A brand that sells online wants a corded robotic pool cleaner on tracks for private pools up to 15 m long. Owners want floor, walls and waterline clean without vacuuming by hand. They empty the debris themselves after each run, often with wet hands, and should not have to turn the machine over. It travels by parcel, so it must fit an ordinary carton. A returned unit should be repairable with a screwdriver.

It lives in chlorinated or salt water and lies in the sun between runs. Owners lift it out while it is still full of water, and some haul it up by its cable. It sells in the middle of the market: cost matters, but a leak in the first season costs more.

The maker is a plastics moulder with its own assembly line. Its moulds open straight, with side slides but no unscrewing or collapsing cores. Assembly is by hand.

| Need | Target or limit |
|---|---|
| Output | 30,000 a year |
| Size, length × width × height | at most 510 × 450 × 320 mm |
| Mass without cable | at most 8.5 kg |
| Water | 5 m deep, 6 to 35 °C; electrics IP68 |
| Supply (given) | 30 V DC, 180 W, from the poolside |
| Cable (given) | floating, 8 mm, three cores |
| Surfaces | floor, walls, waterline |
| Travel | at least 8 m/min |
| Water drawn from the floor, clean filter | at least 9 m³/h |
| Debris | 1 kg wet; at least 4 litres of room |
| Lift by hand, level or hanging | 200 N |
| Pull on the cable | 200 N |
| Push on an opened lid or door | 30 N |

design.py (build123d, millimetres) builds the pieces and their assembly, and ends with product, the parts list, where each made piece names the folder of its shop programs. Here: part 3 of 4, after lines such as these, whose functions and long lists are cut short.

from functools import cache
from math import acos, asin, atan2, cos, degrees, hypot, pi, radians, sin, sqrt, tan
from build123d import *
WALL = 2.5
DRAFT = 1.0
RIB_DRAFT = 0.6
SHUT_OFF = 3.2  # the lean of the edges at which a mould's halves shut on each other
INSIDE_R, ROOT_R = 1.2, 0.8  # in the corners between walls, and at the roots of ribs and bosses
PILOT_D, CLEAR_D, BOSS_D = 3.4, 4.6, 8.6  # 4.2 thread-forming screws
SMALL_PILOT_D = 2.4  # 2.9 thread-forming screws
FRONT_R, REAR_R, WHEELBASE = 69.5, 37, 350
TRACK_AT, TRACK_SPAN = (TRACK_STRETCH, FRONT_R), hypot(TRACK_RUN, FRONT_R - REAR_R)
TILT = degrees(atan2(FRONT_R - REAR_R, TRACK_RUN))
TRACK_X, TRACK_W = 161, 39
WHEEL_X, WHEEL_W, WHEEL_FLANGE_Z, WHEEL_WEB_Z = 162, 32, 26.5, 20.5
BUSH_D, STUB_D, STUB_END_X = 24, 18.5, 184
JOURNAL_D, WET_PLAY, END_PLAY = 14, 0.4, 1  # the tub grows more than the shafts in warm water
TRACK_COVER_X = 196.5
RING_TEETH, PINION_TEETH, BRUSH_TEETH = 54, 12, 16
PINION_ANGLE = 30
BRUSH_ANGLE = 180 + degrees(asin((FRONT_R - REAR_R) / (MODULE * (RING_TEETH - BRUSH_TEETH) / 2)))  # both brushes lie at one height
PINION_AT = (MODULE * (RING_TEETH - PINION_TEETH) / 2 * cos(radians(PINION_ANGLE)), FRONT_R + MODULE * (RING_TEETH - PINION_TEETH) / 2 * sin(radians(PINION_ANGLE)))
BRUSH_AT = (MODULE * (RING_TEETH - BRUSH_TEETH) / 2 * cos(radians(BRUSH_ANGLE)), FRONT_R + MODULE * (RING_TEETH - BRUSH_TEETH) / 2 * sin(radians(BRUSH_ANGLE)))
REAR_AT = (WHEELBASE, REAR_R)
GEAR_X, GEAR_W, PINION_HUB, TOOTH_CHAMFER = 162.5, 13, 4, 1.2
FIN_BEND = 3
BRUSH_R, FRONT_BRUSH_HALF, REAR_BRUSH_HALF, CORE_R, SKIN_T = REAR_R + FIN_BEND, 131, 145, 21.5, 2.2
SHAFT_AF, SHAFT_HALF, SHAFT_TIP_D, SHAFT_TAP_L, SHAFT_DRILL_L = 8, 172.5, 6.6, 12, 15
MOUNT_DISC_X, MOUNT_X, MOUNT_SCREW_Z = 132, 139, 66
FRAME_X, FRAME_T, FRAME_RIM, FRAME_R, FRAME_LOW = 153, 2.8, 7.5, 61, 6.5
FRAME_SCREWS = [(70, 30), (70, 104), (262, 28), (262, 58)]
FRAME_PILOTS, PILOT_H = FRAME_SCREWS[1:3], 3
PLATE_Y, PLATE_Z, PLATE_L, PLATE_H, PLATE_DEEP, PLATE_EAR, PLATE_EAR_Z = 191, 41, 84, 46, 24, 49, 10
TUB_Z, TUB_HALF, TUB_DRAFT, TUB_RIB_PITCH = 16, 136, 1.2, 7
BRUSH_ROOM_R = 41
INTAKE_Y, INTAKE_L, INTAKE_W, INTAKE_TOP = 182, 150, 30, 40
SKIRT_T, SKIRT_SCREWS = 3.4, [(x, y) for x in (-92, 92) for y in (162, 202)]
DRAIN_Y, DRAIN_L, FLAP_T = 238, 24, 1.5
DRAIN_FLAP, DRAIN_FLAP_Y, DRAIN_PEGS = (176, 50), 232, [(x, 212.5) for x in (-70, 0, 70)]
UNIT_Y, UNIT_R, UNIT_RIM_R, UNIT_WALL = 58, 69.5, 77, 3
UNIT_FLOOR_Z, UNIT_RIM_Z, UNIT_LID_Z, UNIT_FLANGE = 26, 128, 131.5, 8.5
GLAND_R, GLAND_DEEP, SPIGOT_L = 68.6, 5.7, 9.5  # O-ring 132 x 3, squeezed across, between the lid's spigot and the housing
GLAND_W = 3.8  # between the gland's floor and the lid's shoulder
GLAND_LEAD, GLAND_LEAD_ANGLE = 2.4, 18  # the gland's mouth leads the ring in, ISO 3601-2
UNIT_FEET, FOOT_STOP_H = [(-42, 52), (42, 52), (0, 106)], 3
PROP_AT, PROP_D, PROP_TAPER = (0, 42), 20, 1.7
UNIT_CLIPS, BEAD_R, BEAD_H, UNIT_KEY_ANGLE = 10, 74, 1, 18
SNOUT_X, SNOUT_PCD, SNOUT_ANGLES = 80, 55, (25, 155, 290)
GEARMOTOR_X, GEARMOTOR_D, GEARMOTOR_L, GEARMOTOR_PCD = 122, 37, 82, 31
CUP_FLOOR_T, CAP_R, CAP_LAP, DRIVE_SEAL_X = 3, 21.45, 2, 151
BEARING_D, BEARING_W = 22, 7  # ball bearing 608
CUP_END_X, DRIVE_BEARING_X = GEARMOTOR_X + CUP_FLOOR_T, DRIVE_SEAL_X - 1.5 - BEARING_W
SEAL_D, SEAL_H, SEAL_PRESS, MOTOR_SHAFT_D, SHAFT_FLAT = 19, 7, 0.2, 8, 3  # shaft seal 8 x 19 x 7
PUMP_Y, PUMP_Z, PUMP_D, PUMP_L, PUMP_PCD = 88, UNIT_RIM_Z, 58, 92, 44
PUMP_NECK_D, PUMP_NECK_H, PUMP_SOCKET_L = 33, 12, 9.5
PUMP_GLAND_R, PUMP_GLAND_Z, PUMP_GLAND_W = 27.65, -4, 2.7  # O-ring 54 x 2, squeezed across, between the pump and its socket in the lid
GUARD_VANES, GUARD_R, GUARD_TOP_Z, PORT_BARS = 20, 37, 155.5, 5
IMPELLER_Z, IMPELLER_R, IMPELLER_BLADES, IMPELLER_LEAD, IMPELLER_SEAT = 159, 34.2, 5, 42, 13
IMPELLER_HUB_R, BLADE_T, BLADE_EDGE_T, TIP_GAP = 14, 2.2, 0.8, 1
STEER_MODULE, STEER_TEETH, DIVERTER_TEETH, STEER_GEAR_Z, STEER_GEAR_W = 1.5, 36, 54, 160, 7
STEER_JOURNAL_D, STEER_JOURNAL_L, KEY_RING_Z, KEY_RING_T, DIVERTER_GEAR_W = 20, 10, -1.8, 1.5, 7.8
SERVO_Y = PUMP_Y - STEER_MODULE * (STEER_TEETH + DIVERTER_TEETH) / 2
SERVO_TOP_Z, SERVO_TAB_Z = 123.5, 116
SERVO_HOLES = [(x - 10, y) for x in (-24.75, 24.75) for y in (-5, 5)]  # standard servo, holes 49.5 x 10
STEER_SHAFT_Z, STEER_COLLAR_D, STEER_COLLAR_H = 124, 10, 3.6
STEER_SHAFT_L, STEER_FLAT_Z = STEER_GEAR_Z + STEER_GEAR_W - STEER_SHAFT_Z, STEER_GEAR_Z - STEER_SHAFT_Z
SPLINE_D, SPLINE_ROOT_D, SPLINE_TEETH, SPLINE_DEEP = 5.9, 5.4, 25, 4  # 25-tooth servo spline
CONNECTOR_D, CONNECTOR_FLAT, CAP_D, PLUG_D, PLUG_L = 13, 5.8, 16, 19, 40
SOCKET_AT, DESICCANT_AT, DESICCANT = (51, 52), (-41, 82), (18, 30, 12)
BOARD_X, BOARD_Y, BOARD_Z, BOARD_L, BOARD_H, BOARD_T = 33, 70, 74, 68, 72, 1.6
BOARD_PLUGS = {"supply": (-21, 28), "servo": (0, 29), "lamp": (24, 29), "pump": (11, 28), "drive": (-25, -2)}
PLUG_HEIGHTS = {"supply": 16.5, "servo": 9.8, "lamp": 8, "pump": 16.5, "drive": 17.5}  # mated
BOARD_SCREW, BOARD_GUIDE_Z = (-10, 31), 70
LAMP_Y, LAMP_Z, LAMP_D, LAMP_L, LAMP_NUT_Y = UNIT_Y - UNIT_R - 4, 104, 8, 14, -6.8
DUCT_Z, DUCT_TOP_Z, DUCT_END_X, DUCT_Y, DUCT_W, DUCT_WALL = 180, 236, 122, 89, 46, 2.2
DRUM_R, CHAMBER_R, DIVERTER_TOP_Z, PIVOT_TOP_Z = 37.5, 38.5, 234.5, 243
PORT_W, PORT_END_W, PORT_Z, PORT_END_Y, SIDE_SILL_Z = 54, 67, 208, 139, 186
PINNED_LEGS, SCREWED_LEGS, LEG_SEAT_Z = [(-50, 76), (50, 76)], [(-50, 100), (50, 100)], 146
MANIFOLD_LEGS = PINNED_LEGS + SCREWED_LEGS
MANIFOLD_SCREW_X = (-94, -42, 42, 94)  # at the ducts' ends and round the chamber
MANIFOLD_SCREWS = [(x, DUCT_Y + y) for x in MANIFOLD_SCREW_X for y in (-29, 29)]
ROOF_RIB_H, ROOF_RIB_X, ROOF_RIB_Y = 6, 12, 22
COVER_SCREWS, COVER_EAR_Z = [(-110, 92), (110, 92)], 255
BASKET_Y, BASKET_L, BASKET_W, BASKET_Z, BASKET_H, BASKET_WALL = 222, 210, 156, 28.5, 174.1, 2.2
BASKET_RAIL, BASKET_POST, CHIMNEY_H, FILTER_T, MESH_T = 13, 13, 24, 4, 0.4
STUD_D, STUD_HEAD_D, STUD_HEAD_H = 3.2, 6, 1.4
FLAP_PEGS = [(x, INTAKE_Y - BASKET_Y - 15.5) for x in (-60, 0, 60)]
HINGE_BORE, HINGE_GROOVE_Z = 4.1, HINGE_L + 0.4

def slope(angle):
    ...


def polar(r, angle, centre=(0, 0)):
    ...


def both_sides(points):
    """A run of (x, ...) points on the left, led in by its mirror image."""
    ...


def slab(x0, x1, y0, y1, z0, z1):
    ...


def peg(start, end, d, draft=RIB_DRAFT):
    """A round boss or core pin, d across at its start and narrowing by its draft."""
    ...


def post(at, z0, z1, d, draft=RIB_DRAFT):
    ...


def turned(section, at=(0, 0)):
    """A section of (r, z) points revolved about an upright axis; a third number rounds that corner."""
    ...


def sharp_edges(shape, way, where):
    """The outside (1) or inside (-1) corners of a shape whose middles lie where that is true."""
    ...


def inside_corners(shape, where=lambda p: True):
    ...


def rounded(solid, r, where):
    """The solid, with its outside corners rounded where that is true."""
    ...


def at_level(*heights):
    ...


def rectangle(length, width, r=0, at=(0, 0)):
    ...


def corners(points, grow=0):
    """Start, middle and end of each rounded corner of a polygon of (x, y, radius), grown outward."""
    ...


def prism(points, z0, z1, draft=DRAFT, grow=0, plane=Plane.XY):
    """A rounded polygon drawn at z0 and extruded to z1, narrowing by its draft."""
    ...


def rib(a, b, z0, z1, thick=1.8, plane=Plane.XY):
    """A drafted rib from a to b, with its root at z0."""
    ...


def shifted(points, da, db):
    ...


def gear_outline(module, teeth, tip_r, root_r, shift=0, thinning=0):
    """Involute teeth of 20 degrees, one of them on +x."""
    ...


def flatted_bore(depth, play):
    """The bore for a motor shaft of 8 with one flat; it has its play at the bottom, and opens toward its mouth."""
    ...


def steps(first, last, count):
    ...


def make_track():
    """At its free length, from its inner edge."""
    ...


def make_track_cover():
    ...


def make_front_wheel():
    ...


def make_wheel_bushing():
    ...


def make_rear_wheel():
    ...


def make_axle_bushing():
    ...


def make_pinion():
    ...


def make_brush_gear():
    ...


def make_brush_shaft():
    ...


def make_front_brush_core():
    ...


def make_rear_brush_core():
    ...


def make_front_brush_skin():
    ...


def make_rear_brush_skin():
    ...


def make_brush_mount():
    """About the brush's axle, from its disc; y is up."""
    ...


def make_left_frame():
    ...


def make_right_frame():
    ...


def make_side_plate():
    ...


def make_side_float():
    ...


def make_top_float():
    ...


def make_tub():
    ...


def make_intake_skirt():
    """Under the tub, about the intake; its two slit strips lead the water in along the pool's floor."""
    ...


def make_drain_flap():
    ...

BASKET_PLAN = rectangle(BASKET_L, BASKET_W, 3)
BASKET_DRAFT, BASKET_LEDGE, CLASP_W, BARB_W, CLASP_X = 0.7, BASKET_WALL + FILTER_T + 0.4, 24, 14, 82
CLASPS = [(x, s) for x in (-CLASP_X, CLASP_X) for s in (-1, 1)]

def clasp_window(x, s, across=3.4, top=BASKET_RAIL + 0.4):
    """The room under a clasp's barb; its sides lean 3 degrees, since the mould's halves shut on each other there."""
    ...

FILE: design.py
def basket_floor(staked):
    """With the heads that hold the inlet flap, or as moulded, with the studs that they are melted from."""
    slot, half = rectangle(INTAKE_L + 6, INTAKE_W + 6, 4, (0, INTAKE_Y - BASKET_Y)), BASKET_W / 2
    barb = [(half + 0.05, 0), (half + 1, 0), (half + 1, BASKET_RAIL + 4), (half + 0.7, BASKET_RAIL + 4),
            (half - 0.8, BASKET_RAIL + 0.8), (half - 0.8, BASKET_RAIL + 0.1), (half - 0.08, BASKET_RAIL + 0.1)]
    with BuildPart() as floor:
        add(prism(BASKET_PLAN, 0, -WALL, 0))
        add([prism(BASKET_PLAN, -1, 6, DRAFT, -BASKET_LEDGE) - prism(BASKET_PLAN, -2, 7, -DRAFT, -BASKET_LEDGE - 1.9), prism(slot, -1, CHIMNEY_H, DRAFT, 2.2)])
        add([prism(slot, -WALL - 1, CHIMNEY_H - 2, DRAFT), prism(rectangle(INTAKE_L + 4, INTAKE_W - 2, 3, (0, INTAKE_Y - BASKET_Y + 3)), 10, CHIMNEY_H + 1, 0)], mode=Mode.SUBTRACT)
        seat = CHIMNEY_H + FLAP_T
        head_d, head_h = (STUD_HEAD_D, STUD_HEAD_H) if staked else (STUD_D, STUD_HEAD_H * (STUD_HEAD_D / STUD_D) ** 2)
        add([post(at, CHIMNEY_H - 1, seat, STUD_D, 0) + post(at, seat, seat + head_h, head_d, 0) for at in FLAP_PEGS])
        # four clasps beside the basket's stiff corner posts, each with a window under its barb
        for x, s in CLASPS:
            add([prism(rectangle(CLASP_W, 2.1, 0, (x, s * (half + 1.1))), -WALL, BASKET_RAIL + 4, RIB_DRAFT),
                 slab(x - CLASP_W / 2, x + CLASP_W / 2, s * (half - 1), s * (half + 1), -WALL, 0),
                 prism([(s * y, z) for y, z in barb], x - CLASP_W / 2, x + CLASP_W / 2, 0, plane=Plane.YZ) & clasp_window(x, s, 8, BASKET_RAIL + 5)])
            add(clasp_window(x, s) & slab(x - CLASP_W / 2, x + CLASP_W / 2, 0, s * (half + 0.05), -WALL - 1, 1), mode=Mode.SUBTRACT)
    return floor.part


def make_basket_floor():
    return basket_floor(staked=True)


INLET_FLAP, INLET_FLAP_HOLES = (160, 42), [(x, y - (INTAKE_Y - BASKET_Y - 1)) for x, y in FLAP_PEGS]

def make_inlet_flap():
    with BuildPart() as flap:
        with BuildSketch():
            RectangleRounded(*INLET_FLAP, 4)
            with Locations(*INLET_FLAP_HOLES):
                Circle(1.7, mode=Mode.SUBTRACT)
        extrude(amount=FLAP_T)
    return flap.part


LONG_FILTER, SHORT_FILTER, FILTER_H = BASKET_L - 2 * BASKET_WALL - 2, BASKET_W - 2 * (BASKET_WALL + FILTER_T) - 1, BASKET_H - WALL - 0.5


def filter_plan(width):
    lean = FILTER_H * slope(BASKET_DRAFT)
    return [(-width / 2, 0, 1), (width / 2, 0, 1), (width / 2 - lean, FILTER_H, 1), (lean - width / 2, FILTER_H, 1)]


def mesh_plan(width):
    return [(round(middle.X, 2), round(middle.Y, 2), 3) for _, middle, _ in corners([p[:2] for p in filter_plan(width)], -7)]


def filter_mesh(width):
    with BuildPart() as mesh:
        add(prism(mesh_plan(width), 0, MESH_T, 0))
    return mesh.part


def filter_panel(width, columns):
    """A frame with cross bars, moulded over its mesh."""
    wide, high = (width - 26 + 4) / columns, (FILTER_H - 26 + 4) / 2
    with BuildPart() as panel:
        add(prism(filter_plan(width), 0, FILTER_T, 2))
        add([prism(rectangle(wide - 4, high - 4, 2, (wide * (i - (columns - 1) / 2), FILTER_H / 2 + high * j)), -1, FILTER_T + 1, -2)
             for i in range(columns) for j in (-0.5, 0.5)], mode=Mode.SUBTRACT)
        add(prism(filter_plan(width), 2, FILTER_T + 1, -2, -2) - prism(filter_plan(width), 1, FILTER_T + 2, 2, -9.5), mode=Mode.SUBTRACT)
        add(filter_mesh(width), mode=Mode.SUBTRACT)
    return panel.part


def make_long_filter():
    return filter_panel(LONG_FILTER, 4)


def make_short_filter():
    return filter_panel(SHORT_FILTER, 3)


def make_long_mesh():
    return filter_mesh(LONG_FILTER)


def make_short_mesh():
    return filter_mesh(SHORT_FILTER)


# ---------------------------------------------------------------- motor unit

def snout_screws():
    return [polar(SNOUT_PCD / 2, a, PINION_AT) for a in SNOUT_ANGLES]


def unit_step(wall):
    """The housing's front gives way to the tub's hollow for the brush."""
    r = BRUSH_ROOM_R + WALL + 2 + wall
    return prism([(-70, 0), (BRUSH_AT[0] + r + 2, 0), (BRUSH_AT[0] + r, BRUSH_AT[1] + r, r - 1), (-70, BRUSH_AT[1] + r)], -90, 90, 0, plane=Plane.YZ)


def snout_bore():
    return peg((-SNOUT_X - 1, *PINION_AT), (-42, *PINION_AT), GEARMOTOR_D + 3.4)


def lamp_bore():
    return peg((0, -25, LAMP_Z), (0, -3, LAMP_Z), LAMP_D + 0.2, 0)


def lid_key(play, past=0):
    """The tab that clocks the motor lid in a notch of the housing's rim."""
    inner, outer = UNIT_RIM_R - 2.2 - play, UNIT_RIM_R - 0.2 + past
    return Pos(0, UNIT_Y) * Rot(0, 0, UNIT_KEY_ANGLE) * slab(inner, outer, -3 - play, 3 + play, UNIT_RIM_Z - 2 - play, UNIT_RIM_Z + 1)


def prop_bore():
    return post(PROP_AT, UNIT_FLOOR_Z - 1, UNIT_RIM_Z - UNIT_WALL, PROP_D - 2 * WALL, PROP_TAPER)


def snout():
    """The tube round the gearmotor, with three screw bosses blended into it."""
    tube = peg((-SNOUT_X, *PINION_AT), (-30, *PINION_AT), GEARMOTOR_D + 10.6, -RIB_DRAFT) + [peg((-SNOUT_X, *at), (-30, *at), BOSS_D + 0.2, -RIB_DRAFT) for at in snout_screws()]
    return tube.fillet(2, inside_corners(tube))


def lid_gland():
    """The seat of the lid's O-ring; both edges of its lead-in are rounded."""
    top, bore = UNIT_RIM_Z, GLAND_R + (GLAND_DEEP - GLAND_LEAD) * slope(RIB_DRAFT)
    mouth = bore + GLAND_LEAD * slope(GLAND_LEAD_ANGLE)
    return turned([(0, top - GLAND_DEEP), (GLAND_R, top - GLAND_DEEP, 0.4), (bore, top - GLAND_LEAD, 1), (mouth, top, 0.3),
                   (mouth + 1, top), (mouth + 1, top + 1), (0, top + 1)], (0, UNIT_Y))


def make_motor_housing():
    centre, floor_z, under = (0, UNIT_Y), UNIT_FLOOR_Z + UNIT_WALL, UNIT_RIM_Z - UNIT_FLANGE
    bore_r, tub_floor, corner_r = UNIT_R - UNIT_WALL, TUB_Z + WALL, UNIT_WALL / 2
    can = rounded(post(centre, UNIT_RIM_Z, UNIT_FLOOR_Z, 2 * UNIT_R, DRAFT) - unit_step(0), corner_r + UNIT_WALL, lambda p: p.Z < under)
    room = rounded(post(centre, UNIT_RIM_Z + 1, floor_z, 2 * bore_r, DRAFT) - unit_step(UNIT_WALL), corner_r, lambda p: p.Z < under)
    with BuildPart() as housing:
        add([can, turned([(0, under), (BEAD_R - 3, under), (UNIT_RIM_R - 0.05, under + 0.2), (UNIT_RIM_R, UNIT_RIM_Z), (0, UNIT_RIM_Z)], centre)])
        add([snout(), peg((0, LAMP_Y, LAMP_Z), (0, UNIT_Y - 60, LAMP_Z), LAMP_D + 7, -DRAFT)])
        fillet(inside_corners(housing.part), corner_r)
        # the O-ring's gland, and a groove that cores the rim
        add([room, snout_bore(), lid_key(0.2, 4), lid_gland(),
             turned([(71.3, UNIT_RIM_Z + 1), (71.4, under + WALL, INSIDE_R), (74.1, under + WALL, INSIDE_R), (74.2, UNIT_RIM_Z + 1)], centre)], mode=Mode.SUBTRACT)
        # a flat for the lamp's nut
        add(prism(rectangle(17, 2.2, 0, (0, LAMP_NUT_Y - 1.2)), LAMP_Z + 8, LAMP_Z - 21, -RIB_DRAFT))
        add(lamp_bore(), mode=Mode.SUBTRACT)
        # a hollow prop, over which the water's pressure on the lid and on the floor cancel; feet, ribs under the floor and a pocket for the desiccant
        add(post(PROP_AT, UNIT_FLOOR_Z + 1, UNIT_RIM_Z, PROP_D, PROP_TAPER))
        add([post(at, floor_z + 5, UNIT_FLOOR_Z, BOSS_D, -RIB_DRAFT) + post(at, UNIT_FLOOR_Z + 1, tub_floor, BOSS_D + 0.4) for at in UNIT_FEET]
            + [rib(a, b, UNIT_FLOOR_Z + 1, tub_floor + FOOT_STOP_H + 0.5, 2) for a, b in zip(UNIT_FEET, UNIT_FEET[1:] + UNIT_FEET[:1])]
            + [prism(rectangle(*DESICCANT[:2], 3, DESICCANT_AT), floor_z - 1, floor_z + 9, RIB_DRAFT,
                     1.8) - prism(rectangle(*DESICCANT[:2], 3, DESICCANT_AT), floor_z, floor_z + 10, -RIB_DRAFT, -0.3)])
        fillet(inside_corners(housing.part, at_level(floor_z)), ROOT_R)
        fillet(inside_corners(housing.part, at_level(UNIT_FLOOR_Z)), ROOT_R)
        add([rounded(prop_bore(), INSIDE_R, lambda p: p.Z > under)] + [post(at, tub_floor - 1, floor_z + 2.5, PILOT_D) for at in UNIT_FEET]
            + [peg((-SNOUT_X - 1, y, z), (0.3 - sqrt(UNIT_R ** 2 - (y - UNIT_Y) ** 2), y, z), PILOT_D) for y, z in snout_screws()], mode=Mode.SUBTRACT)
    return housing.part


def seal_seat(at, z):
    """The bore for a shaft seal."""
    r = (SEAL_D - SEAL_PRESS) / 2
    return turned([(0, z), (r, z), (r, z + SEAL_H - 0.6), (r + 0.4, z + SEAL_H), (0, z + SEAL_H)], at)


def pump_screws():
    return [polar(PUMP_PCD / 2, 45 + 90 * k) for k in range(4)]


def gearmotor_screws():
    return [polar(GEARMOTOR_PCD / 2, 120 * k) for k in range(3)]


def board_pin():
    """The pilot hole for the board's screw."""
    y, z = BOARD_Y + BOARD_SCREW[0], BOARD_Z + BOARD_SCREW[1]
    return peg((BOARD_X - 7, y, z), (UNIT_RIM_R + 20, y, z), SMALL_PILOT_D, 0)


def make_motor_lid():
    """It carries the pump, the servo, the socket and the board, so that they are wired before the unit is closed."""
    centre, pump, steering, under, top = (0, UNIT_Y), (0, PUMP_Y), (0, SERVO_Y), UNIT_RIM_Z, UNIT_LID_Z
    pilot, board_top, servo = UNIT_R - UNIT_WALL - 0.25, BOARD_Z + BOARD_H / 2, shifted(SERVO_HOLES, 0, SERVO_Y)
    socket_r, socket_z, tower_z, journal_r = PUMP_D / 2 + WET_PLAY / 2, under - PUMP_SOCKET_L, STEER_GEAR_Z - 1, STEER_JOURNAL_D / 2 + 0.1
    board_x, lug_y, lug_z = BOARD_X + BOARD_T / 2, BOARD_Y + BOARD_SCREW[0], BOARD_Z + BOARD_SCREW[1]
    shoulder_z = under - GLAND_DEEP + GLAND_W
    with BuildPart() as lid:
        # a shoulder on the spigot pushes the O-ring past the housing's lead-in, and keeps it there
        add(turned([(0, under), (pilot - 2.2, under, 0.6), (pilot - 2.1, under - SPIGOT_L), (pilot - 0.9, under - SPIGOT_L),
                    (pilot, under - SPIGOT_L + 3), (pilot + 0.05, shoulder_z, 0.3), (GLAND_R - 0.2, shoulder_z), (GLAND_R - 0.15, under, 0.3), (UNIT_RIM_R, under), (UNIT_RIM_R - 0.05, top),
                    (BEAD_R + 2.4, top), (BEAD_R + 0.6, top + BEAD_H), (BEAD_R - 1, top + BEAD_H), (BEAD_R - 1, top), (0, top)], centre))
        add([lid_key(0)] + [post(at, top - 1, LEG_SEAT_Z, BOSS_D) for at in MANIFOLD_LEGS]
            + [post(at, LEG_SEAT_Z, LEG_SEAT_Z + 4, 4.3, 2) for at in PINNED_LEGS] + [post(at, under + 1, SERVO_TAB_Z, 6.4) for at in servo])
        # the pump's socket, and a tower that holds the steering shaft's seal and carries the steering gear's journal
        add(turned([(socket_r, under + 1), (socket_r, under), (socket_r + 0.08, socket_z + 2), (socket_r + 0.8, socket_z), (socket_r + 2.6, socket_z), (socket_r + 2.7, under + 1)], pump))
        fillet(inside_corners(lid.part, lambda p: at_level(under)(p) and hypot(p.X, p.Y - PUMP_Y) < socket_r + 3), 0.7)
        add(post(steering, tower_z, top - 1, STEER_JOURNAL_D + 4.6, -RIB_DRAFT))
        add([rib(a, b, top - 1, top + 14, 2.4) for a, b in (((-62, 38), (62, 38)), ((0, SERVO_Y + 11.5), (0, PUMP_Y - PUMP_NECK_D / 2 - 3)), ((0, -8), (0, SERVO_Y - 11.5)))])
        # two slotted guides for the board, and a lug with a stop for its edge and a hole for its screw
        add([prism(rectangle(7, 6.8, 0, (board_x, BOARD_Y + s * (BOARD_L / 2 + 0.5))), under + 1, BOARD_GUIDE_Z, RIB_DRAFT) for s in (-1, 1)])
        add(prism(rectangle(BOARD_T + 0.1, BOARD_L + 0.3, 0, (board_x, BOARD_Y)), under, BOARD_GUIDE_Z - 1, -RIB_DRAFT), mode=Mode.SUBTRACT)
        add([prism(rectangle(7, 6.4, 1, (BOARD_X - 3.3, lug_y)), under + 1, lug_z - 3.5, RIB_DRAFT), rib((BOARD_X - 1, lug_y), (BOARD_X + 3, lug_y), under + 1, board_top + 0.1, 2.4)])
        add([board_pin(), post((BOARD_X - 3.3, lug_y), top + 1, lug_z + 4, 3.2)], mode=Mode.SUBTRACT)
        # vanes round the pump's inlet, which keep fingers from the impeller
        add([rib(*(polar(r, k * 360 / GUARD_VANES, pump) for r in (GUARD_R, GUARD_R + 5)), top - 1, GUARD_TOP_Z, 2.2) for k in range(GUARD_VANES)])
        fillet(inside_corners(lid.part, lambda p: at_level(top)(p) and hypot(p.X, p.Y - UNIT_Y) < BEAD_R - 2), 0.6)
        add([seal_seat(steering, top), post(steering, under - 1, top + 1, MOTOR_SHAFT_D + 0.4, 0), post(pump, under - 1, top + 1, PUMP_NECK_D + 0.6, 0),
             turned([(0, top + SEAL_H), (journal_r - 0.22, top + SEAL_H), (journal_r, tower_z - 0.6), (journal_r + 0.6, tower_z), (0, tower_z)], steering),
             prism(rectangle(8, 3, 0, (journal_r + 1, SERVO_Y)), top + SEAL_H, tower_z + 1, -RIB_DRAFT)]
            + [post(at, LEG_SEAT_Z + 1, top, PILOT_D) for at in SCREWED_LEGS] + [post(at, under - 1, LEG_SEAT_Z - 3, PILOT_D) for at in PINNED_LEGS]
            + [post(at, SERVO_TAB_Z - 1, under - 2, SMALL_PILOT_D) for at in servo]
            + [post(at, under - 1, top + 1, 4.3, 0) for at in shifted(pump_screws(), *pump)], mode=Mode.SUBTRACT)
        # a flat in the socket's hole keeps it from turning
        add(post(SOCKET_AT, under - 1, top + 1, CONNECTOR_D + 0.2, 0) & slab(SOCKET_AT[0] - CONNECTOR_FLAT - 0.1, UNIT_RIM_R, 0, 2 * UNIT_Y, under - 1, top + 1), mode=Mode.SUBTRACT)
    return lid.part


def make_rim_clip():
    """Its x is the radius of the housing, its y is up from the joint. Its jaws take both flanges, and the upper one snaps over the lid's bead."""
    up, down, inside, back = UNIT_LID_Z - UNIT_RIM_Z + BEAD_H, 0.2 - UNIT_FLANGE, UNIT_RIM_R + 0.3, UNIT_RIM_R + 1.9
    section = [(inside, up), (BEAD_R - 1.2, up), (BEAD_R - 1.2, up - 0.8), (BEAD_R - 1.8, up - 0.8), (BEAD_R - 3.6, up + 0.9), (BEAD_R - 3.6, up + 1.4), (back, up + 1.6, 1.6),
               (back, down - 1.6, 1.6), (BEAD_R - 3.6, down - 1.5), (BEAD_R - 3.6, down - 0.6), (BEAD_R - 2.6, down), (inside, down)]
    with BuildPart() as clip:
        add([prism(section, 0, z, 0.5) for z in (-7, 7)])
    return clip.part


def make_drive_flange():
    """The cup on whose floor the gearmotor is bolted hard; z runs outward from the snout, and y is down."""
    deep, end, r = GEARMOTOR_X - SNOUT_X, CUP_END_X - SNOUT_X, GEARMOTOR_D / 2
    ears = [polar(SNOUT_PCD / 2, -a) for a in SNOUT_ANGLES]
    with BuildPart() as flange:
        add(turned([(r + 0.9, 0), (r + 2.2, 0), (r + 2.25, 1.5), (r + 4.85, 1.5), (r + 4.9, 0), (r + 7.3, 0), (r + 7.2, 4), (r + 3.5, 4), (CAP_R, end),
                    (r + 1.3, end), (r + 1.25, end + CAP_LAP - 0.3), (r + 1, end + CAP_LAP), (r + 0.1, end + CAP_LAP), (r + 0.05, end), (7.05, end), (7.05, deep), (r + 0.2, deep)]))
        add([prism(rectangle(9.4, 10, 4.5, (SNOUT_PCD / 2 + 0.6, 0)), 0, 4, DRAFT).rotate(Axis.Z, -a) for a in SNOUT_ANGLES])
        # between its ears, a skirt centres it on the snout
        add(turned([(r + 5.4, 0), (r + 5.45, 0.7 - PILOT_H), (r + 6, -PILOT_H), (r + 7.2, -PILOT_H), (r + 7.3, 0)]) - [post(at, 0, -PILOT_H - 1, 13, -DRAFT) for at in ears])
        add([post(at, -1, 5, CLEAR_D, 0) for at in ears] + [post(at, deep - 1, end + 1, 3.3, 0) for at in gearmotor_screws()], mode=Mode.SUBTRACT)
    return flange.part


def make_drive_cap():
    """Welded on the cup, it keeps the gearmotor's screws dry, and holds the seal and the ball bearing that takes the pinion's load."""
    seal, bearing, r, seat_r = DRIVE_SEAL_X - CUP_END_X, DRIVE_BEARING_X - CUP_END_X, GEARMOTOR_D / 2, BEARING_D / 2 - 0.04
    with BuildPart() as cap:
        add(turned([(r + 1.3, 0), (CAP_R, 0), (CAP_R - 0.28, seal, WALL), (SEAL_D / 2 + 2.5, seal, INSIDE_R), (SEAL_D / 2 + 2.4, seal + SEAL_H), (0, seal + SEAL_H),
                    (0, bearing + BEARING_W), (seat_r, bearing + BEARING_W), (seat_r, bearing + 0.5), (seat_r + 0.4, bearing), (seat_r + 2.4, bearing), (seat_r + 2.5, seal - WALL, INSIDE_R),
                    (r + 0.2, seal - WALL, INSIDE_R), (r + 0.45, CAP_LAP + 0.3), (r + 1.25, CAP_LAP + 0.3)]))
        add([seal_seat((0, 0), seal), post((0, 0), bearing, seal + 1, 16, 0)], mode=Mode.SUBTRACT)
    return cap.part


def impeller_blade(k, drop=0, rise=BLADE_T / 2, reach=IMPELLER_R, flare=0):
    """A left-hand helix with a flat face, an arched back and thin, leaning ends: turning counter-clockwise, seen from above, it lifts the water."""
    sweep, root = 360 / IMPELLER_BLADES - 10, IMPELLER_HUB_R - 1.5
    sections = []
    for t in steps(0, 1, 4):
        a, lean = sweep * t, (2 * t - 1) * slope(SHUT_OFF)
        back = -drop if drop else rise - BLADE_EDGE_T - (BLADE_T - BLADE_EDGE_T) * 4 * t * (1 - t)
        section = [(r, lean * h, h) for r, h in ((root, back), (reach + flare, back), (reach, rise), (root, rise))]
        sections.append(Pos(0, 0, 3 + IMPELLER_LEAD * a / 360) * Rot(0, 0, k * 360 / IMPELLER_BLADES - a) * Wire.make_polygon(section))
    return Solid.make_loft(sections)


def make_impeller():
    with BuildPart() as impeller:
        add(post((0, 0), 0, IMPELLER_SEAT + 4, 2 * IMPELLER_HUB_R, DRAFT))
        add([impeller_blade(k) for k in range(IMPELLER_BLADES)])
        # under the blades the hub is drafted the other way
        add([post((0, 0), IMPELLER_SEAT + 4, 0, 2 * IMPELLER_HUB_R + 0.5) & impeller_blade(k, drop=20, rise=0.5) for k in range(IMPELLER_BLADES)])
        add([flatted_bore(IMPELLER_SEAT, 0.04), post((0, 0), IMPELLER_SEAT - 1, IMPELLER_SEAT + 5, 4.3, 0),
             post((0, 0), IMPELLER_SEAT + 2.5, IMPELLER_SEAT + 5, 2 * (IMPELLER_HUB_R - WALL), 0),
             turned([(6.2, -1), (IMPELLER_HUB_R - 2.2, -1), (IMPELLER_HUB_R - WALL, IMPELLER_SEAT), (6.4, IMPELLER_SEAT)])], mode=Mode.SUBTRACT)
    return impeller.part


def steering_teeth(teeth):
    pitch_r = STEER_MODULE * teeth / 2
    return Face(gear_outline(STEER_MODULE, teeth, pitch_r + STEER_MODULE, pitch_r - 1.25 * STEER_MODULE, 0, 0.2))


def diverter_mouth():
    return prism(rectangle(51.6, 47, 4, (0, DUCT_Z + WALL + 25.2 - STEER_GEAR_Z)), 15, 70, -RIB_DRAFT, plane=Plane.YZ)


def make_diverter():
    """A drum round the impeller with one mouth, which looks along +x."""
    top, pivot, bore = DIVERTER_TOP_Z - STEER_GEAR_Z, PIVOT_TOP_Z + 0.3 - STEER_GEAR_Z, IMPELLER_R + TIP_GAP
    pitch_r, low, high = STEER_MODULE * DIVERTER_TEETH / 2, KEY_RING_Z - KEY_RING_T, KEY_RING_Z + DIVERTER_GEAR_W
    notch = [polar(r, 180 + s * 360 / DIVERTER_TEETH) for r, s in ((pitch_r - 1.7, -1), (pitch_r + 2, -1), (pitch_r + 2, 1), (pitch_r - 1.7, 1))]
    with BuildPart() as diverter:
        add(Pos(0, 0, KEY_RING_Z) * steering_teeth(DIVERTER_TEETH))
        extrude(amount=DIVERTER_GEAR_W)
        # a ring under the teeth has one notch: the drum drops past the centred steering gear only with its mouth to the rear
        add(post((0, 0), KEY_RING_Z, low, 2 * pitch_r - 0.4, DRAFT) - prism(notch, KEY_RING_Z, low - 1, -DRAFT))
        add(turned([(0, high), (DRUM_R, high), (DRUM_R - 0.75, top, 3.5 + WALL), (6, top, 0.6), (6, top + 1), (4.5, top + 1), (4.4, pivot), (0, pivot)]))
        fillet(inside_corners(diverter.part, at_level(high)), 1)
        add(turned([(0, low - 1), (bore + 1.6, low - 1), (bore, 2), (bore - 0.75, top - WALL, 3.5), (4, top - WALL, INSIDE_R), (3.9, top - 6), (0, top - 6)]), mode=Mode.SUBTRACT)
        add([diverter_mouth(), post((0, 0), pivot + 1, top - 4, PILOT_D)], mode=Mode.SUBTRACT)
    return diverter.part


def make_steering_gear():
    rim = STEER_MODULE * (STEER_TEETH / 2 - 1.25) - 2.2
    with BuildPart() as gear:
        add(steering_teeth(STEER_TEETH))
        extrude(amount=STEER_GEAR_W)
        add(turned([(0, WALL), (rim - 0.1, WALL), (rim, STEER_GEAR_W + 1), (0, STEER_GEAR_W + 1)]), mode=Mode.SUBTRACT)
        add(post((0, 0), 0, STEER_GEAR_W + WALL, 14, DRAFT))
        fillet(inside_corners(gear.part, at_level(WALL)), INSIDE_R)
        # its journal runs in the motor lid's tower
        r, end = STEER_JOURNAL_D / 2, -STEER_JOURNAL_L
        add(turned([(r - 2.3, 0), (r - 2.2, end), (r - 0.6, end), (r - 0.1, end + 0.5), (r, 0)]))
        fillet(inside_corners(gear.part, at_level(0)), INSIDE_R)
        add([flatted_bore(STEER_GEAR_W, 0.04), post((0, 0), 1, STEER_GEAR_W + 4, 4.3, 0)], mode=Mode.SUBTRACT)
    return gear.part


def spline(play):
    """The section of the servo's spline."""
    return [polar(((SPLINE_ROOT_D if k % 2 else SPLINE_D) + play) / 2, k * 180 / SPLINE_TEETH) for k in range(2 * SPLINE_TEETH)]


def make_steering_shaft():
    """Its collar keeps it between the servo and the motor lid."""
    r, collar, length = MOTOR_SHAFT_D / 2, STEER_COLLAR_D / 2, STEER_SHAFT_L
    with BuildPart() as shaft:
        add(turned([(0, 0), (collar, 0), (collar, STEER_COLLAR_H), (r, STEER_COLLAR_H), (r, length - 0.5), (r - 0.5, length), (0, length)]))
        add([prism(spline(0.1), 0, SPLINE_DEEP, 0), slab(SHAFT_FLAT, collar, -collar, collar, STEER_FLAT_Z, length)], mode=Mode.SUBTRACT)
        with Locations((0, 0, length)):
            Hole(2, 11)
            Hole(1.65, 14)
    return shaft.part


def duct_plan(wall):
    """The side ducts and the rear one, which flares to the width of the lid's duct."""
    end_r = 1.8 if wall < DUCT_WALL else 0
    side = rectangle(2 * (DUCT_END_X - DUCT_WALL + wall), DUCT_W + 2 * wall, end_r, (0, DUCT_Y))
    near, far, flare_y = PORT_W / 2 + wall, PORT_END_W / 2 + wall, PUMP_Y + 30 - wall / 4
    return side, both_sides([(near, PUMP_Y), (near, flare_y), (far, flare_y + 12), (far, PORT_END_Y - DUCT_WALL + wall, end_r)])


def duct_body(wall, top, floor):
    """The chamber and its three ducts: their inside, or their outside if they have a wall."""
    return post((0, PUMP_Y), top, floor, 2 * (CHAMBER_R + 0.6 + wall)) + [prism(plan, top, floor, RIB_DRAFT) for plan in duct_plan(wall)]


def duct_ports(grow=0):
    """The windows in the ducts' ends. Each narrows down to a sill, level with the grille's throat or with the floor of the lid's duct."""
    ports = [(rectangle(14, DUCT_W - 0.6, 0, (s * (DUCT_END_X - 3), DUCT_Y)), SIDE_SILL_Z) for s in (-1, 1)]
    ports += [(rectangle(PORT_END_W - 0.6, 10, 0, (0, PORT_END_Y - 1)), PORT_Z)]
    return [prism(plan, DUCT_TOP_Z + 1, sill, SHUT_OFF, grow) for plan, sill in ports]


def make_manifold():
    centre, floor_z, corner_r = (0, PUMP_Y), DUCT_Z + WALL, DUCT_WALL / 2
    lip = PORT_END_W / 2 - 0.5 - (DUCT_TOP_Z + 1 - PORT_Z) * slope(SHUT_OFF)
    outside, inside = duct_body(DUCT_WALL, DUCT_TOP_Z, DUCT_Z), duct_body(0, DUCT_TOP_Z + 1, floor_z)
    with BuildPart() as manifold:
        add(outside)
        fillet(inside_corners(manifold.part), corner_r)
        fillet(sharp_edges(manifold.part, 1, at_level(DUCT_Z)), WALL)
        add([post(at, floor_z, LEG_SEAT_Z, 14, DRAFT) for at in MANIFOLD_LEGS] + [post(at, DUCT_TOP_Z, DUCT_TOP_Z - 14, BOSS_D + 1.6) for at in MANIFOLD_SCREWS])
        fillet(inside_corners(manifold.part, at_level(DUCT_Z)), corner_r)
        fillet(inside_corners(manifold.part, lambda p: p.Z > DUCT_TOP_Z - 13), ROOT_R)
        add([inside, *duct_ports()], mode=Mode.SUBTRACT)
        # bars that keep fingers out of the rear port, and a lip that bridges the gap to the lid's duct
        add([rib((x, PORT_END_Y - 6), (x, PORT_END_Y - 1), floor_z - 1, DUCT_TOP_Z, 2.6) for x in steps(-PORT_END_W / 2, PORT_END_W / 2, PORT_BARS + 1)[1:-1]])
        fillet(inside_corners(manifold.part, lambda p: floor_z - 0.1 < p.Z < PORT_Z - 1 and abs(p.X) < DUCT_END_X - DUCT_WALL and p.Y < PORT_END_Y - DUCT_WALL), corner_r)
        add(slab(-lip, lip, PORT_END_Y - 1, PORT_END_Y + 1.7, PORT_Z - WALL, PORT_Z))
        fillet(inside_corners(manifold.part, at_level(PORT_Z - WALL)), ROOT_R)
        add([post(centre, DUCT_Z - 1, floor_z + 2, 2 * DRUM_R + 0.3, 0)]
            + [rounded(post(at, floor_z + 1, LEG_SEAT_Z + WALL, 10, DRAFT), 0.3, at_level(LEG_SEAT_Z + WALL)) + post(at, LEG_SEAT_Z - 1, LEG_SEAT_Z + 4, CLEAR_D, 0) for at in MANIFOLD_LEGS]
            + [post(at, DUCT_TOP_Z + 1, DUCT_TOP_Z - 15, PILOT_D) for at in MANIFOLD_SCREWS], mode=Mode.SUBTRACT)
    return manifold.part


def make_manifold_top():
    centre, top = (0, PUMP_Y), DUCT_TOP_Z + WALL
    side, rear = duct_plan(DUCT_WALL)
    # a plate at the end of each side duct shuts what lies above the grille's throat
    throat = prism([(60, 170), (60, 200), (70.9, 200), (74, 210), (84, 217), (120, 221.5), (120, 170)], -130, 130, 0, plane=Plane.YZ)
    plates = [(rib((x, DUCT_Y - DUCT_W / 2), (x, DUCT_Y + DUCT_W / 2), DUCT_TOP_Z + 1, 190, 2.4) & port) - throat
              for x, port in zip((1.3 - DUCT_END_X, DUCT_END_X - 1.3), duct_ports(-0.3))]
    with BuildPart() as roof:
        add([post(centre, DUCT_TOP_Z, top, 2 * (CHAMBER_R + DUCT_WALL + 0.6), 0), prism(side, DUCT_TOP_Z, top, 0),
             prism(rear, DUCT_TOP_Z, top, 0), post(centre, top - 1, PIVOT_TOP_Z, 14)]
            + [post(at, DUCT_TOP_Z, top, BOSS_D + 1.6, 0) for at in MANIFOLD_SCREWS] + [post(at, top - 1, COVER_EAR_Z, BOSS_D + 0.4) for at in COVER_SCREWS] + plates)
        # ribs lead the pump's thrust from the diverter's pivot to the screws
        reach, rib_z = MANIFOLD_SCREW_X[-1], top + ROOF_RIB_H
        add([rib((-reach, DUCT_Y + s * ROOF_RIB_Y), (reach, DUCT_Y + s * ROOF_RIB_Y), top - 1, rib_z) for s in (-1, 1)]
            + [rib((s * ROOF_RIB_X, DUCT_Y - ROOF_RIB_Y), (s * ROOF_RIB_X, PORT_END_Y - 8), top - 1, rib_z) for s in (-1, 1)])
        fillet(inside_corners(roof.part, at_level(top)), ROOT_R)
        # bevels lead the lid's duct down over the rear port
        half = PORT_END_W / 2 + DUCT_WALL
        add([prism([(s * (half + 0.5), top - 2), (s * (half + 0.5), top + 0.5), (s * (half - 2), top + 0.5)], -PORT_END_Y - 1, 14 - PORT_END_Y, 0, plane=Plane.XZ) for s in (-1, 1)], mode=Mode.SUBTRACT)
        # a driver reaches the two leg screws through it; then cover, manifold and diverter lift off the impeller as one
        add([post(at, DUCT_TOP_Z - 1, top + 1, 7, 0) for at in SCREWED_LEGS], mode=Mode.SUBTRACT)
        add([post(centre, DUCT_TOP_Z - 1, PIVOT_TOP_Z + 1, 9.4)] + [post(at, DUCT_TOP_Z - 1, top + 1, CLEAR_D, 0) for at in MANIFOLD_SCREWS]
            + [post(at, COVER_EAR_Z + 1, top, PILOT_D) for at in COVER_SCREWS], mode=Mode.SUBTRACT)
    return roof.part


def make_control_board():
    with BuildPart() as board:
        with BuildSketch():
            Rectangle(BOARD_L, BOARD_H)
            with Locations(BOARD_SCREW):
                Circle(1.6, mode=Mode.SUBTRACT)
        extrude(amount=BOARD_T)
    return board.part


# ---------------------------------------------------------------- bought parts

def cross_recess(head_h, size):
    return [slab(-a, a, -b, b, head_h * 0.45, head_h + 1) for a, b in ((size, size / 4.5), (size / 4.5, size))]


def make_tapping_screw(d, length):
    head_r, head_h = {4.2: (4, 3.5), 2.9: (2.75, 2.4)}[d]
    with BuildPart() as screw:
        add(turned([(0, -length), (d / 10, -length), (d / 2, 0.8 * d - length), (d / 2, 0), (head_r, 0), (head_r, 0.58 * head_h), (0.65 * head_r, head_h), (0, head_h)]))
        add(cross_recess(head_h, d / 2), mode=Mode.SUBTRACT)
    return screw.part


def make_pan_screw(d, length):  # ISO 7045
    head_r, head_h = {4: (4, 3.1), 3: (2.8, 2.4)}[d]
    with BuildPart() as screw:
        add(turned([(0, -length), (0.39 * d, -length), (d / 2, 0.12 * d - length), (d / 2, 0), (head_r, 0), (head_r, 0.45 * head_h), (0.6 * head_r, head_h), (0, head_h)]))
        add(cross_recess(head_h, d / 2), mode=Mode.SUBTRACT)
    return screw.part


def revolved(section):
    with BuildPart() as part:
        with BuildSketch(Plane.XZ):
            Polygon(*section, align=None)
        revolve()
    return part.part


def make_ring(bore, outside, width):
    return revolved([(bore / 2, 0), (outside / 2, 0), (outside / 2, width), (bore / 2, width)])


def make_o_ring(bore, cord):
    with BuildPart() as ring:
        Torus((bore + cord) / 2, cord / 2)
    return ring.part


def make_shaft_seal():
    """Twin lips, with the spring's hollow toward the water."""
    r = MOTOR_SHAFT_D / 2 - 0.15
    return revolved([(r, 0), (SEAL_D / 2, 0), (SEAL_D / 2, SEAL_H), (8, SEAL_H), (8, 2), (5.8, 2), (5.8, 6), (4.6, 6), (r, 5.2), (r, 4.4), (4.6, 3), (r, 1)])


def make_hinge_pin():
    """From under its head; it turns freely in the lid and the side panels."""
    groove, end = HINGE_GROOVE_Z, HINGE_GROOVE_Z + 2.6
    return revolved([(0, -1), (3, -1), (3, 0), (2, 0), (2, groove), (1.6, groove), (1.6, groove + 0.65), (2, groove + 0.65), (2, end - 0.6), (1.4, end), (0, end)])


def make_e_clip():  # DIN 6799 3.2
    with BuildPart() as clip:
        with BuildSketch():
            Circle(3.5)
            Circle(1.6, mode=Mode.SUBTRACT)
            Polygon((0, -1.35), (1, -1.35), (4, -1.5), (4, 1.5), (1, 1.35), (0, 1.35), align=None, mode=Mode.SUBTRACT)
        extrude(amount=0.6)
    return clip.part


def flatted_shaft(section, flat_from, end, sides=(1,)):
    """A motor's rotor, with one or two flats and an M4 hole at its end."""
    with BuildPart() as rotor:
        add(turned(section))
        add([slab(s * SHAFT_FLAT, s * 9, -9, 9, flat_from, end + 1) for s in sides] + [post((0, 0), end - 11, end + 1, 4, 0)], mode=Mode.SUBTRACT)
    return rotor.part


DRIVE_SHAFT_L, PUMP_SHAFT_L = GEAR_X + GEAR_W - 2.5 - GEARMOTOR_X, IMPELLER_Z + IMPELLER_SEAT - PUMP_Z


def make_gearmotor():
    r = GEARMOTOR_D / 2
    with BuildPart() as motor:
        add(turned([(4.03, 2), (7, 2), (7, 0), (r, 0), (r, -25), (r - 0.6, -25), (r - 0.6, 6 - GEARMOTOR_L), (r - 2, 4 - GEARMOTOR_L), (7, 4 - GEARMOTOR_L),
                    (6, -GEARMOTOR_L), (0, -GEARMOTOR_L), (0, -12.1), (6.05, -12.1), (6.05, -5.9), (4.03, -5.9)]))
        add([slab(-0.4, 0.4, y - 1.5, y + 1.5, -GEARMOTOR_L, 5 - GEARMOTOR_L) for y in (-12, 12)])
        add([post(at, -7, 1, 3, 0) for at in gearmotor_screws()], mode=Mode.SUBTRACT)
    return motor.part


def make_gearmotor_shaft():
    return flatted_shaft([(0, -12), (6, -12), (6, -6), (4, -6), (4, DRIVE_SHAFT_L), (0, DRIVE_SHAFT_L)], GEAR_X - PINION_HUB - GEARMOTOR_X, DRIVE_SHAFT_L, (-1, 1))


def make_pump_can():
    """The steel can with its magnets, and the end cap with the brushes' terminals."""
    r = PUMP_D / 2
    with BuildPart() as can:
        add(turned([(r, -10), (r, 10 - PUMP_L), (r - 2, 7 - PUMP_L), (13, 7 - PUMP_L), (12, -PUMP_L), (0, -PUMP_L),
                    (0, 2 - PUMP_L), (8, 2 - PUMP_L), (8, 3 - PUMP_L), (9.5, 3 - PUMP_L), (9.5, 10 - PUMP_L),
                    (r - 2.5, 10 - PUMP_L), (r - 2.5, -62), (19.5, -62), (19.5, -18), (r - 2.5, -18), (r - 2.5, -10)]))
        add([slab(19, 22, y - 0.4, y + 0.4, 2 - PUMP_L, 8 - PUMP_L) for y in (-8, 8)])
    return can.part

def make_pump_front():
    """The brass housing of the front bearing and the shaft seal. Its neck stands in the pump's inlet, and gives the motor's heat to the water."""
    r, neck_r, upper, lower = PUMP_D / 2, PUMP_NECK_D / 2, PUMP_GLAND_Z + PUMP_GLAND_W / 2, PUMP_GLAND_Z - PUMP_GLAND_W / 2
    with BuildPart() as front:
        add(turned([(4.3, PUMP_NECK_H), (neck_r - 1, PUMP_NECK_H), (neck_r, PUMP_NECK_H - 1), (neck_r, 0), (r - 0.5, 0), (r, -0.5), (r, upper), (PUMP_GLAND_R, upper),
                    (PUMP_GLAND_R, lower), (r, lower), (r, -10), (14, -10), (14, -9), (11, -9), (11, -2), (8.5, -2), (8.5, -1), (4.3, -1)]))
        add([seal_seat((0, 0), PUMP_NECK_H - SEAL_H)] + [post(at, -8, 1, 4, 0) for at in pump_screws()], mode=Mode.SUBTRACT)
    return front.part


def make_pump_rotor():
    """Shaft, commutator, windings and laminations."""
    section = [(0, 3 - PUMP_L), (3, 3 - PUMP_L), (3, 9 - PUMP_L), (4.2, 9 - PUMP_L), (4.2, -80), (9, -80), (9, -69), (14, -66), (16, -60), (19, -60),
               (19, -20), (16, -20), (13, -13), (5, -12), (5, -9), (4, -9), (4, PUMP_SHAFT_L), (0, PUMP_SHAFT_L)]
    return flatted_shaft(section, IMPELLER_Z - PUMP_Z, PUMP_SHAFT_L)


def make_servo():
    """From the top of its case, about its output."""
    tab = SERVO_TAB_Z - SERVO_TOP_Z
    with BuildPart() as servo:
        add([prism(rectangle(40, 20, 1.5, (-10, 0)), -37, 0, 0), prism(rectangle(55, 19, 2, (-10, 0)), tab - 2.5, tab, 0)])
        add([post(at, tab - 3, tab + 1, 3.2, 0) for at in SERVO_HOLES] + [turned([(0, -6.1), (4.55, -6.1), (4.55, -2.9), (3, -2.9), (3, 1), (0, 1)])], mode=Mode.SUBTRACT)
    return servo.part


def make_servo_output():
    with BuildPart() as output:
        add([turned([(0, -6), (4.5, -6), (4.5, -3), (SPLINE_D / 2, -3), (SPLINE_D / 2, 0.3), (0, 0.3)]), prism(spline(0), 0.3, STEER_SHAFT_Z + SPLINE_DEEP - SERVO_TOP_Z, 0)])
    return output.part


def make_cable_socket():
    """From the top of the motor lid: M13 x 1 with a flat below, M16 x 1 for the plug's cap above."""
    r = CONNECTOR_D / 2
    with BuildPart() as socket:
        add(turned([(0, -12), (r, -12), (r, 1.15), (r + 2.05, 1.15), (r + 2.05, 0), (r + 3.25, 0), (r + 3.25, 3), (CAP_D / 2, 3), (CAP_D / 2, 13), (5, 13), (5, 6), (0, 6)]))
        add(slab(-r - 1, -CONNECTOR_FLAT, -r, r, -13, 0), mode=Mode.SUBTRACT)
    return socket.part


def make_nut(d, across_flats, height):
    with BuildPart() as nut:
        with BuildSketch():
            RegularPolygon(across_flats / 2, 6, major_radius=False)
            Circle(d / 2, mode=Mode.SUBTRACT)
        extrude(amount=height)
    return nut.part


def make_cable_plug():
    """With its hand-tight cap and its cable clamp; it passes through the hole in the impeller cover."""
    r = PLUG_D / 2
    with BuildPart() as plug:
        add(turned([(0, 6), (4.95, 6), (4.95, 13), (CAP_D / 2, 13), (CAP_D / 2, 4), (r, 4), (r, 18), (r - 1, 19), (r - 1, 30), (7, 32), (6.5, PLUG_L), (0, PLUG_L)]))
        add([post(polar(r + 0.8, 30 * k), 3, 19, 2.6, 0) for k in range(12)], mode=Mode.SUBTRACT)
    return plug.part


def make_cable_grommet():
    r = (PLUG_D + 1) / 2
    return revolved([(4.1, -5), (r + 0.8, -5), (r + 0.8, -WALL), (r, -WALL), (r, 0), (r + 1.7, 0), (r + 1, 2.5), (4.1, 3.5)])


def make_status_lamp():
    """M8 x 0.75, with an O-ring's groove under its head."""
    r = LAMP_D / 2
    return revolved([(0, -LAMP_L), (r, -LAMP_L), (r, 1.15), (r + 2.05, 1.15), (r + 2.05, 0), (r + 3, 0), (r + 3, 2.2), (3.5, 2.2), (2.5, 4), (0, 4.7)])


def make_desiccant():
    with BuildPart() as bag:
        Box(*DESICCANT, align=(Align.CENTER, Align.CENTER, Align.MIN))
        fillet(bag.edges(), 3)
    return bag.part


# ---------------------------------------------------------------- placing

SIDES = (-1, 1)
UP, DOWN, REARWARD, FORWARD, LEFT, RIGHT = (0, 0, 1), (0, 0, -1), (0, 1, 0), (0, -1, 0), (1, 0, 0), (-1, 0, 0)


def spot_at(x, y, z):
    """The robot is drawn as it touches down, with its fins unbent; its weight then sets it on its tracks."""
    return (x, y, z + FIN_BEND)


def place(x=0, y=0, z=0):
    return Pos(*spot_at(x, y, z))


def side(s, x, at, angle=0):
    """A place on the left (1) or right (-1): z points outward, and x is turned up from the rear by the angle."""
    return Location(Plane(origin=spot_at(s * x, *at), x_dir=(0, *polar(1, angle)), z_dir=(s, 0, 0)))


def facing(way, x, y, z):
    return Location(Plane(origin=spot_at(x, y, z), z_dir=way))


def in_mesh(angle, teeth):
    """The turn of a gear that lies at that angle inside the ring gear."""
    return angle - (angle + TILT) * RING_TEETH / teeth


def filter_place(turn, reach):
    """A filter panel, leaning against the inside of the basket's wall."""
    return place(0, BASKET_Y, BASKET_Z) * Rot(0, 0, turn) * Pos(0, reach - BASKET_WALL - 0.05, 0.05) * Rot(90 + BASKET_DRAFT, 0, 0)


def copies(name, count):
    return [f"{name}-{k + 1}" for k in range(count)]


def put(names, way, travel):
    return {"put": [names] if isinstance(names, str) else names, "from": way, "travel": travel}


def from_each_side(name, count, travel):
    """Two steps: the copies of the right side, then those of the left."""
    names = copies(name, count)
    return [put(half, (s, 0, 0), travel) for s, half in zip(SIDES, (names[:count // 2], names[count // 2:]))]


def thread(male, d, pitch, start, end):
    return {"male": male, "d": d, "pitch": pitch, "from": start, "to": end}


def wire(d, colour, *points):
    """A lead through points, each with the way that it runs there."""
    return {"d": d, "finish": f"{colour} plastic", "through": [["chassis", spot_at(*at), way] for at, way in points]}


def from_plug(plug, along, up=0):
    """The first two points of a lead: its pin on the board, and the back of its plug."""
    y, z = BOARD_PLUGS[plug]
    return [((BOARD_X + BOARD_T + out, BOARD_Y + y + along, BOARD_Z + z + up), LEFT) for out in (0, PLUG_HEIGHTS[plug])]


if __name__ == "__main__":
    axle = (0, FRONT_R)
    brush_turn, pinion_turn = in_mesh(BRUSH_ANGLE, BRUSH_TEETH), in_mesh(PINION_ANGLE, PINION_TEETH)
    brushes = [(BRUSH_AT, brush_turn), (REAR_AT, -TILT)]
    pump_at, servo_at, basket_at = place(0, PUMP_Y, PUMP_Z), place(0, SERVO_Y, SERVO_TOP_Z), place(0, BASKET_Y, BASKET_Z)
    snout_at, drive_at, cup_end = (side(-1, x, PINION_AT) for x in (SNOUT_X, GEARMOTOR_X, CUP_END_X))
    seal_places = [side(-1, DRIVE_SEAL_X, PINION_AT), pump_at * Pos(0, 0, PUMP_NECK_H - SEAL_H), place(0, SERVO_Y, UNIT_LID_Z)]
    long_places, short_places = [filter_place(t, BASKET_W / 2) for t in (0, 180)], [filter_place(t, BASKET_L / 2) for t in (90, 270)]
    board_at = Location(Plane(origin=spot_at(BOARD_X, BOARD_Y, BOARD_Z), x_dir=REARWARD, z_dir=LEFT))
    screw_13, screw_16, screw_19 = (make_tapping_screw(4.2, length) for length in (13, 16, 19))
    small_screw, m3_screw, m4_screw = make_tapping_screw(2.9, 9.5), make_pan_screw(3, 8), make_pan_screw(4, 10)
    track, track_cover, front_wheel, rear_wheel = make_track(), make_track_cover(), make_front_wheel(), make_rear_wheel()
    wheel_bushing, axle_bushing, brush_gear, brush_mount = make_wheel_bushing(), make_axle_bushing(), make_brush_gear(), make_brush_mount()
    brush_shaft, front_skin, rear_skin = make_brush_shaft(), make_front_brush_skin(), make_rear_brush_skin()
    side_plate, top_float, rim_clip, shaft_seal = make_side_plate(), make_top_float(), make_rim_clip(), make_shaft_seal()
    long_filter, short_filter, long_mesh, short_mesh = make_long_filter(), make_short_filter(), make_long_mesh(), make_short_mesh()

    assembly = Compound(children=[
        place() * make_tub(),  # Tub-1
        place(0, INTAKE_Y, TUB_Z) * make_intake_skirt(),  # Intake skirt-1
        place(0, DRAIN_FLAP_Y, TUB_Z - FLAP_T) * make_drain_flap(),  # Drain flap-1
        *[facing(DOWN, *at, TUB_Z - SKIRT_T) * screw_13 for at in SKIRT_SCREWS],  # Skirt screw
        place() * Plane.YZ.offset(-FRAME_X).location * make_right_frame(),  # Right frame-1
        place() * Plane.YZ.offset(FRAME_X).location * make_left_frame(),  # Left frame-1
        *[side(s, FRAME_X + FRAME_T, at) * screw_16 for s in SIDES for at in FRAME_SCREWS],  # Frame screw
        side(-1, FRAME_X + FRAME_T, (PLATE_Y, PLATE_Z)) * make_side_float(),  # Side float-1
        *[side(s, FRAME_X + FRAME_T, (PLATE_Y, PLATE_Z)) * side_plate for s in SIDES],  # Side plate
        *[side(s, FRAME_X + FRAME_T + PLATE_EAR_Z + WALL, (PLATE_Y + e * PLATE_EAR, PLATE_Z)) * screw_13 for s in SIDES for e in SIDES],  # Plate screw
        *[side(s, MOUNT_DISC_X, BRUSH_AT, 90 - 90 * s) * brush_mount for s in SIDES],  # Brush mount
        *[side(s, FRAME_X + FRAME_T, (BRUSH_AT[0], MOUNT_SCREW_Z)) * screw_13 for s in SIDES],  # Mount screw
        *[side(s, FRAME_X + FRAME_RIM, REAR_AT) * axle_bushing for s in SIDES],  # Axle bushing
        *[side(1, 0, at, turn) * brush_shaft for at, turn in brushes],  # Brush shaft
        side(1, 0, BRUSH_AT, brush_turn) * make_front_brush_core(),  # Front brush core-1
        *[side(1, s * FRONT_BRUSH_HALF / 2, BRUSH_AT, brush_turn) * front_skin for s in SIDES],  # Front brush skin
        side(1, 0, REAR_AT, -TILT) * make_rear_brush_core(),  # Rear brush core-1
        *[side(1, s * REAR_BRUSH_HALF / 2, REAR_AT, -TILT) * rear_skin for s in SIDES],  # Rear brush skin
        *[side(s, GEAR_X, BRUSH_AT, brush_turn) * brush_gear for s in SIDES],  # Brush gear
        *[side(s, GEAR_X + GEAR_W, BRUSH_AT) * m4_screw for s in SIDES],  # Brush screw, thread lock
        *[side(s, WHEEL_X, axle, -TILT) * front_wheel for s in SIDES],  # Front wheel
        *[side(s, WHEEL_X, axle) * wheel_bushing for s in SIDES],  # Wheel bushing
        *[side(s, STUB_END_X + WALL, axle) * screw_16 for s in SIDES],  # Stub screw
        *[side(s, WHEEL_X, REAR_AT, -TILT) * rear_wheel for s in SIDES],  # Rear wheel
        *[side(s, SHAFT_HALF + 3, REAR_AT) * m4_screw for s in SIDES],  # Axle screw, thread lock
        *[side(s, TRACK_X, TRACK_AT, -TILT) * track for s in SIDES],  # Track
        *[side(s, TRACK_COVER_X, TRACK_AT, -TILT) * track_cover for s in SIDES],  # Track cover

        place() * make_motor_housing(),  # Motor housing-1
        *[facing(DOWN, *at, TUB_Z) * screw_13 for at in UNIT_FEET],  # Foot screw
        facing(FORWARD, 0, LAMP_Y, LAMP_Z) * make_status_lamp(),  # Status lamp-1
        facing(FORWARD, 0, LAMP_Y - 0.575, LAMP_Z) * make_o_ring(LAMP_D, 1.5),  # Lamp O-ring-1
        facing(REARWARD, 0, LAMP_NUT_Y + 0.05, LAMP_Z) * make_nut(LAMP_D, 13, 4),  # Lamp nut-1
        place(*DESICCANT_AT, UNIT_FLOOR_Z + UNIT_WALL) * make_desiccant(),  # Desiccant-1
        board_at * make_control_board(),  # Control board-1
        board_at * Pos(*BOARD_SCREW, BOARD_T) * small_screw,  # Board screw-1
        snout_at * make_drive_flange(),  # Drive flange-1
        snout_at * Pos(0, 0, 0.75) * make_o_ring(42, 2),  # Flange O-ring-1
        *[side(-1, SNOUT_X + 4, at) * screw_13 for at in snout_screws()],  # Flange screw
        drive_at * make_gearmotor(),  # Gearmotor-1
        side(-1, GEARMOTOR_X, PINION_AT, pinion_turn) * make_gearmotor_shaft(),  # Gearmotor shaft-1
        *[cup_end * Pos(*at) * m3_screw for at in gearmotor_screws()],  # Gearmotor screw, thread lock
        cup_end * make_drive_cap(),  # Drive cap-1
        side(-1, DRIVE_BEARING_X, PINION_AT) * make_ring(12.6, BEARING_D, BEARING_W),  # Drive bearing outer ring-1
        side(-1, DRIVE_BEARING_X, PINION_AT) * make_ring(MOTOR_SHAFT_D, 12.5, BEARING_W),  # Drive bearing inner ring-1
        *[where * shaft_seal for where in seal_places],  # Shaft seal
        side(-1, GEAR_X, PINION_AT, pinion_turn) * make_pinion(),  # Pinion-1
        side(-1, GEAR_X + GEAR_W, PINION_AT) * m4_screw,  # Pinion screw, thread lock-1
        place(0, UNIT_Y, UNIT_RIM_Z - GLAND_DEEP + GLAND_W / 2) * make_o_ring(132, 3),  # Lid O-ring-1
        place() * make_motor_lid(),  # Motor lid-1
        *[place(0, UNIT_Y, UNIT_RIM_Z) * Rot(0, 0, k * 360 / UNIT_CLIPS) * Rot(90, 0, 0) * rim_clip for k in range(UNIT_CLIPS)],  # Rim clip
        pump_at * Pos(0, 0, PUMP_GLAND_Z) * make_o_ring(54, 2),  # Pump O-ring-1
        pump_at * make_pump_can(),  # Pump motor-1
        pump_at * make_pump_front(),  # Pump bearing housing-1
        pump_at * make_pump_rotor(),  # Pump rotor-1
        pump_at * Pos(0, 0, -9) * make_ring(12.6, 22, 7),  # Front bearing outer ring-1
        pump_at * Pos(0, 0, -9) * make_ring(8, 12.5, 7),  # Front bearing inner ring-1
        pump_at * Pos(0, 0, 3 - PUMP_L) * make_ring(10.3, 19, 6),  # Rear bearing outer ring-1
        pump_at * Pos(0, 0, 3 - PUMP_L) * make_ring(6, 10.2, 6),  # Rear bearing inner ring-1
        *[place(x, PUMP_Y + y, UNIT_LID_Z) * m4_screw for x, y in pump_screws()],  # Pump screw, thread lock
        place(0, PUMP_Y, IMPELLER_Z) * make_impeller(),  # Impeller-1
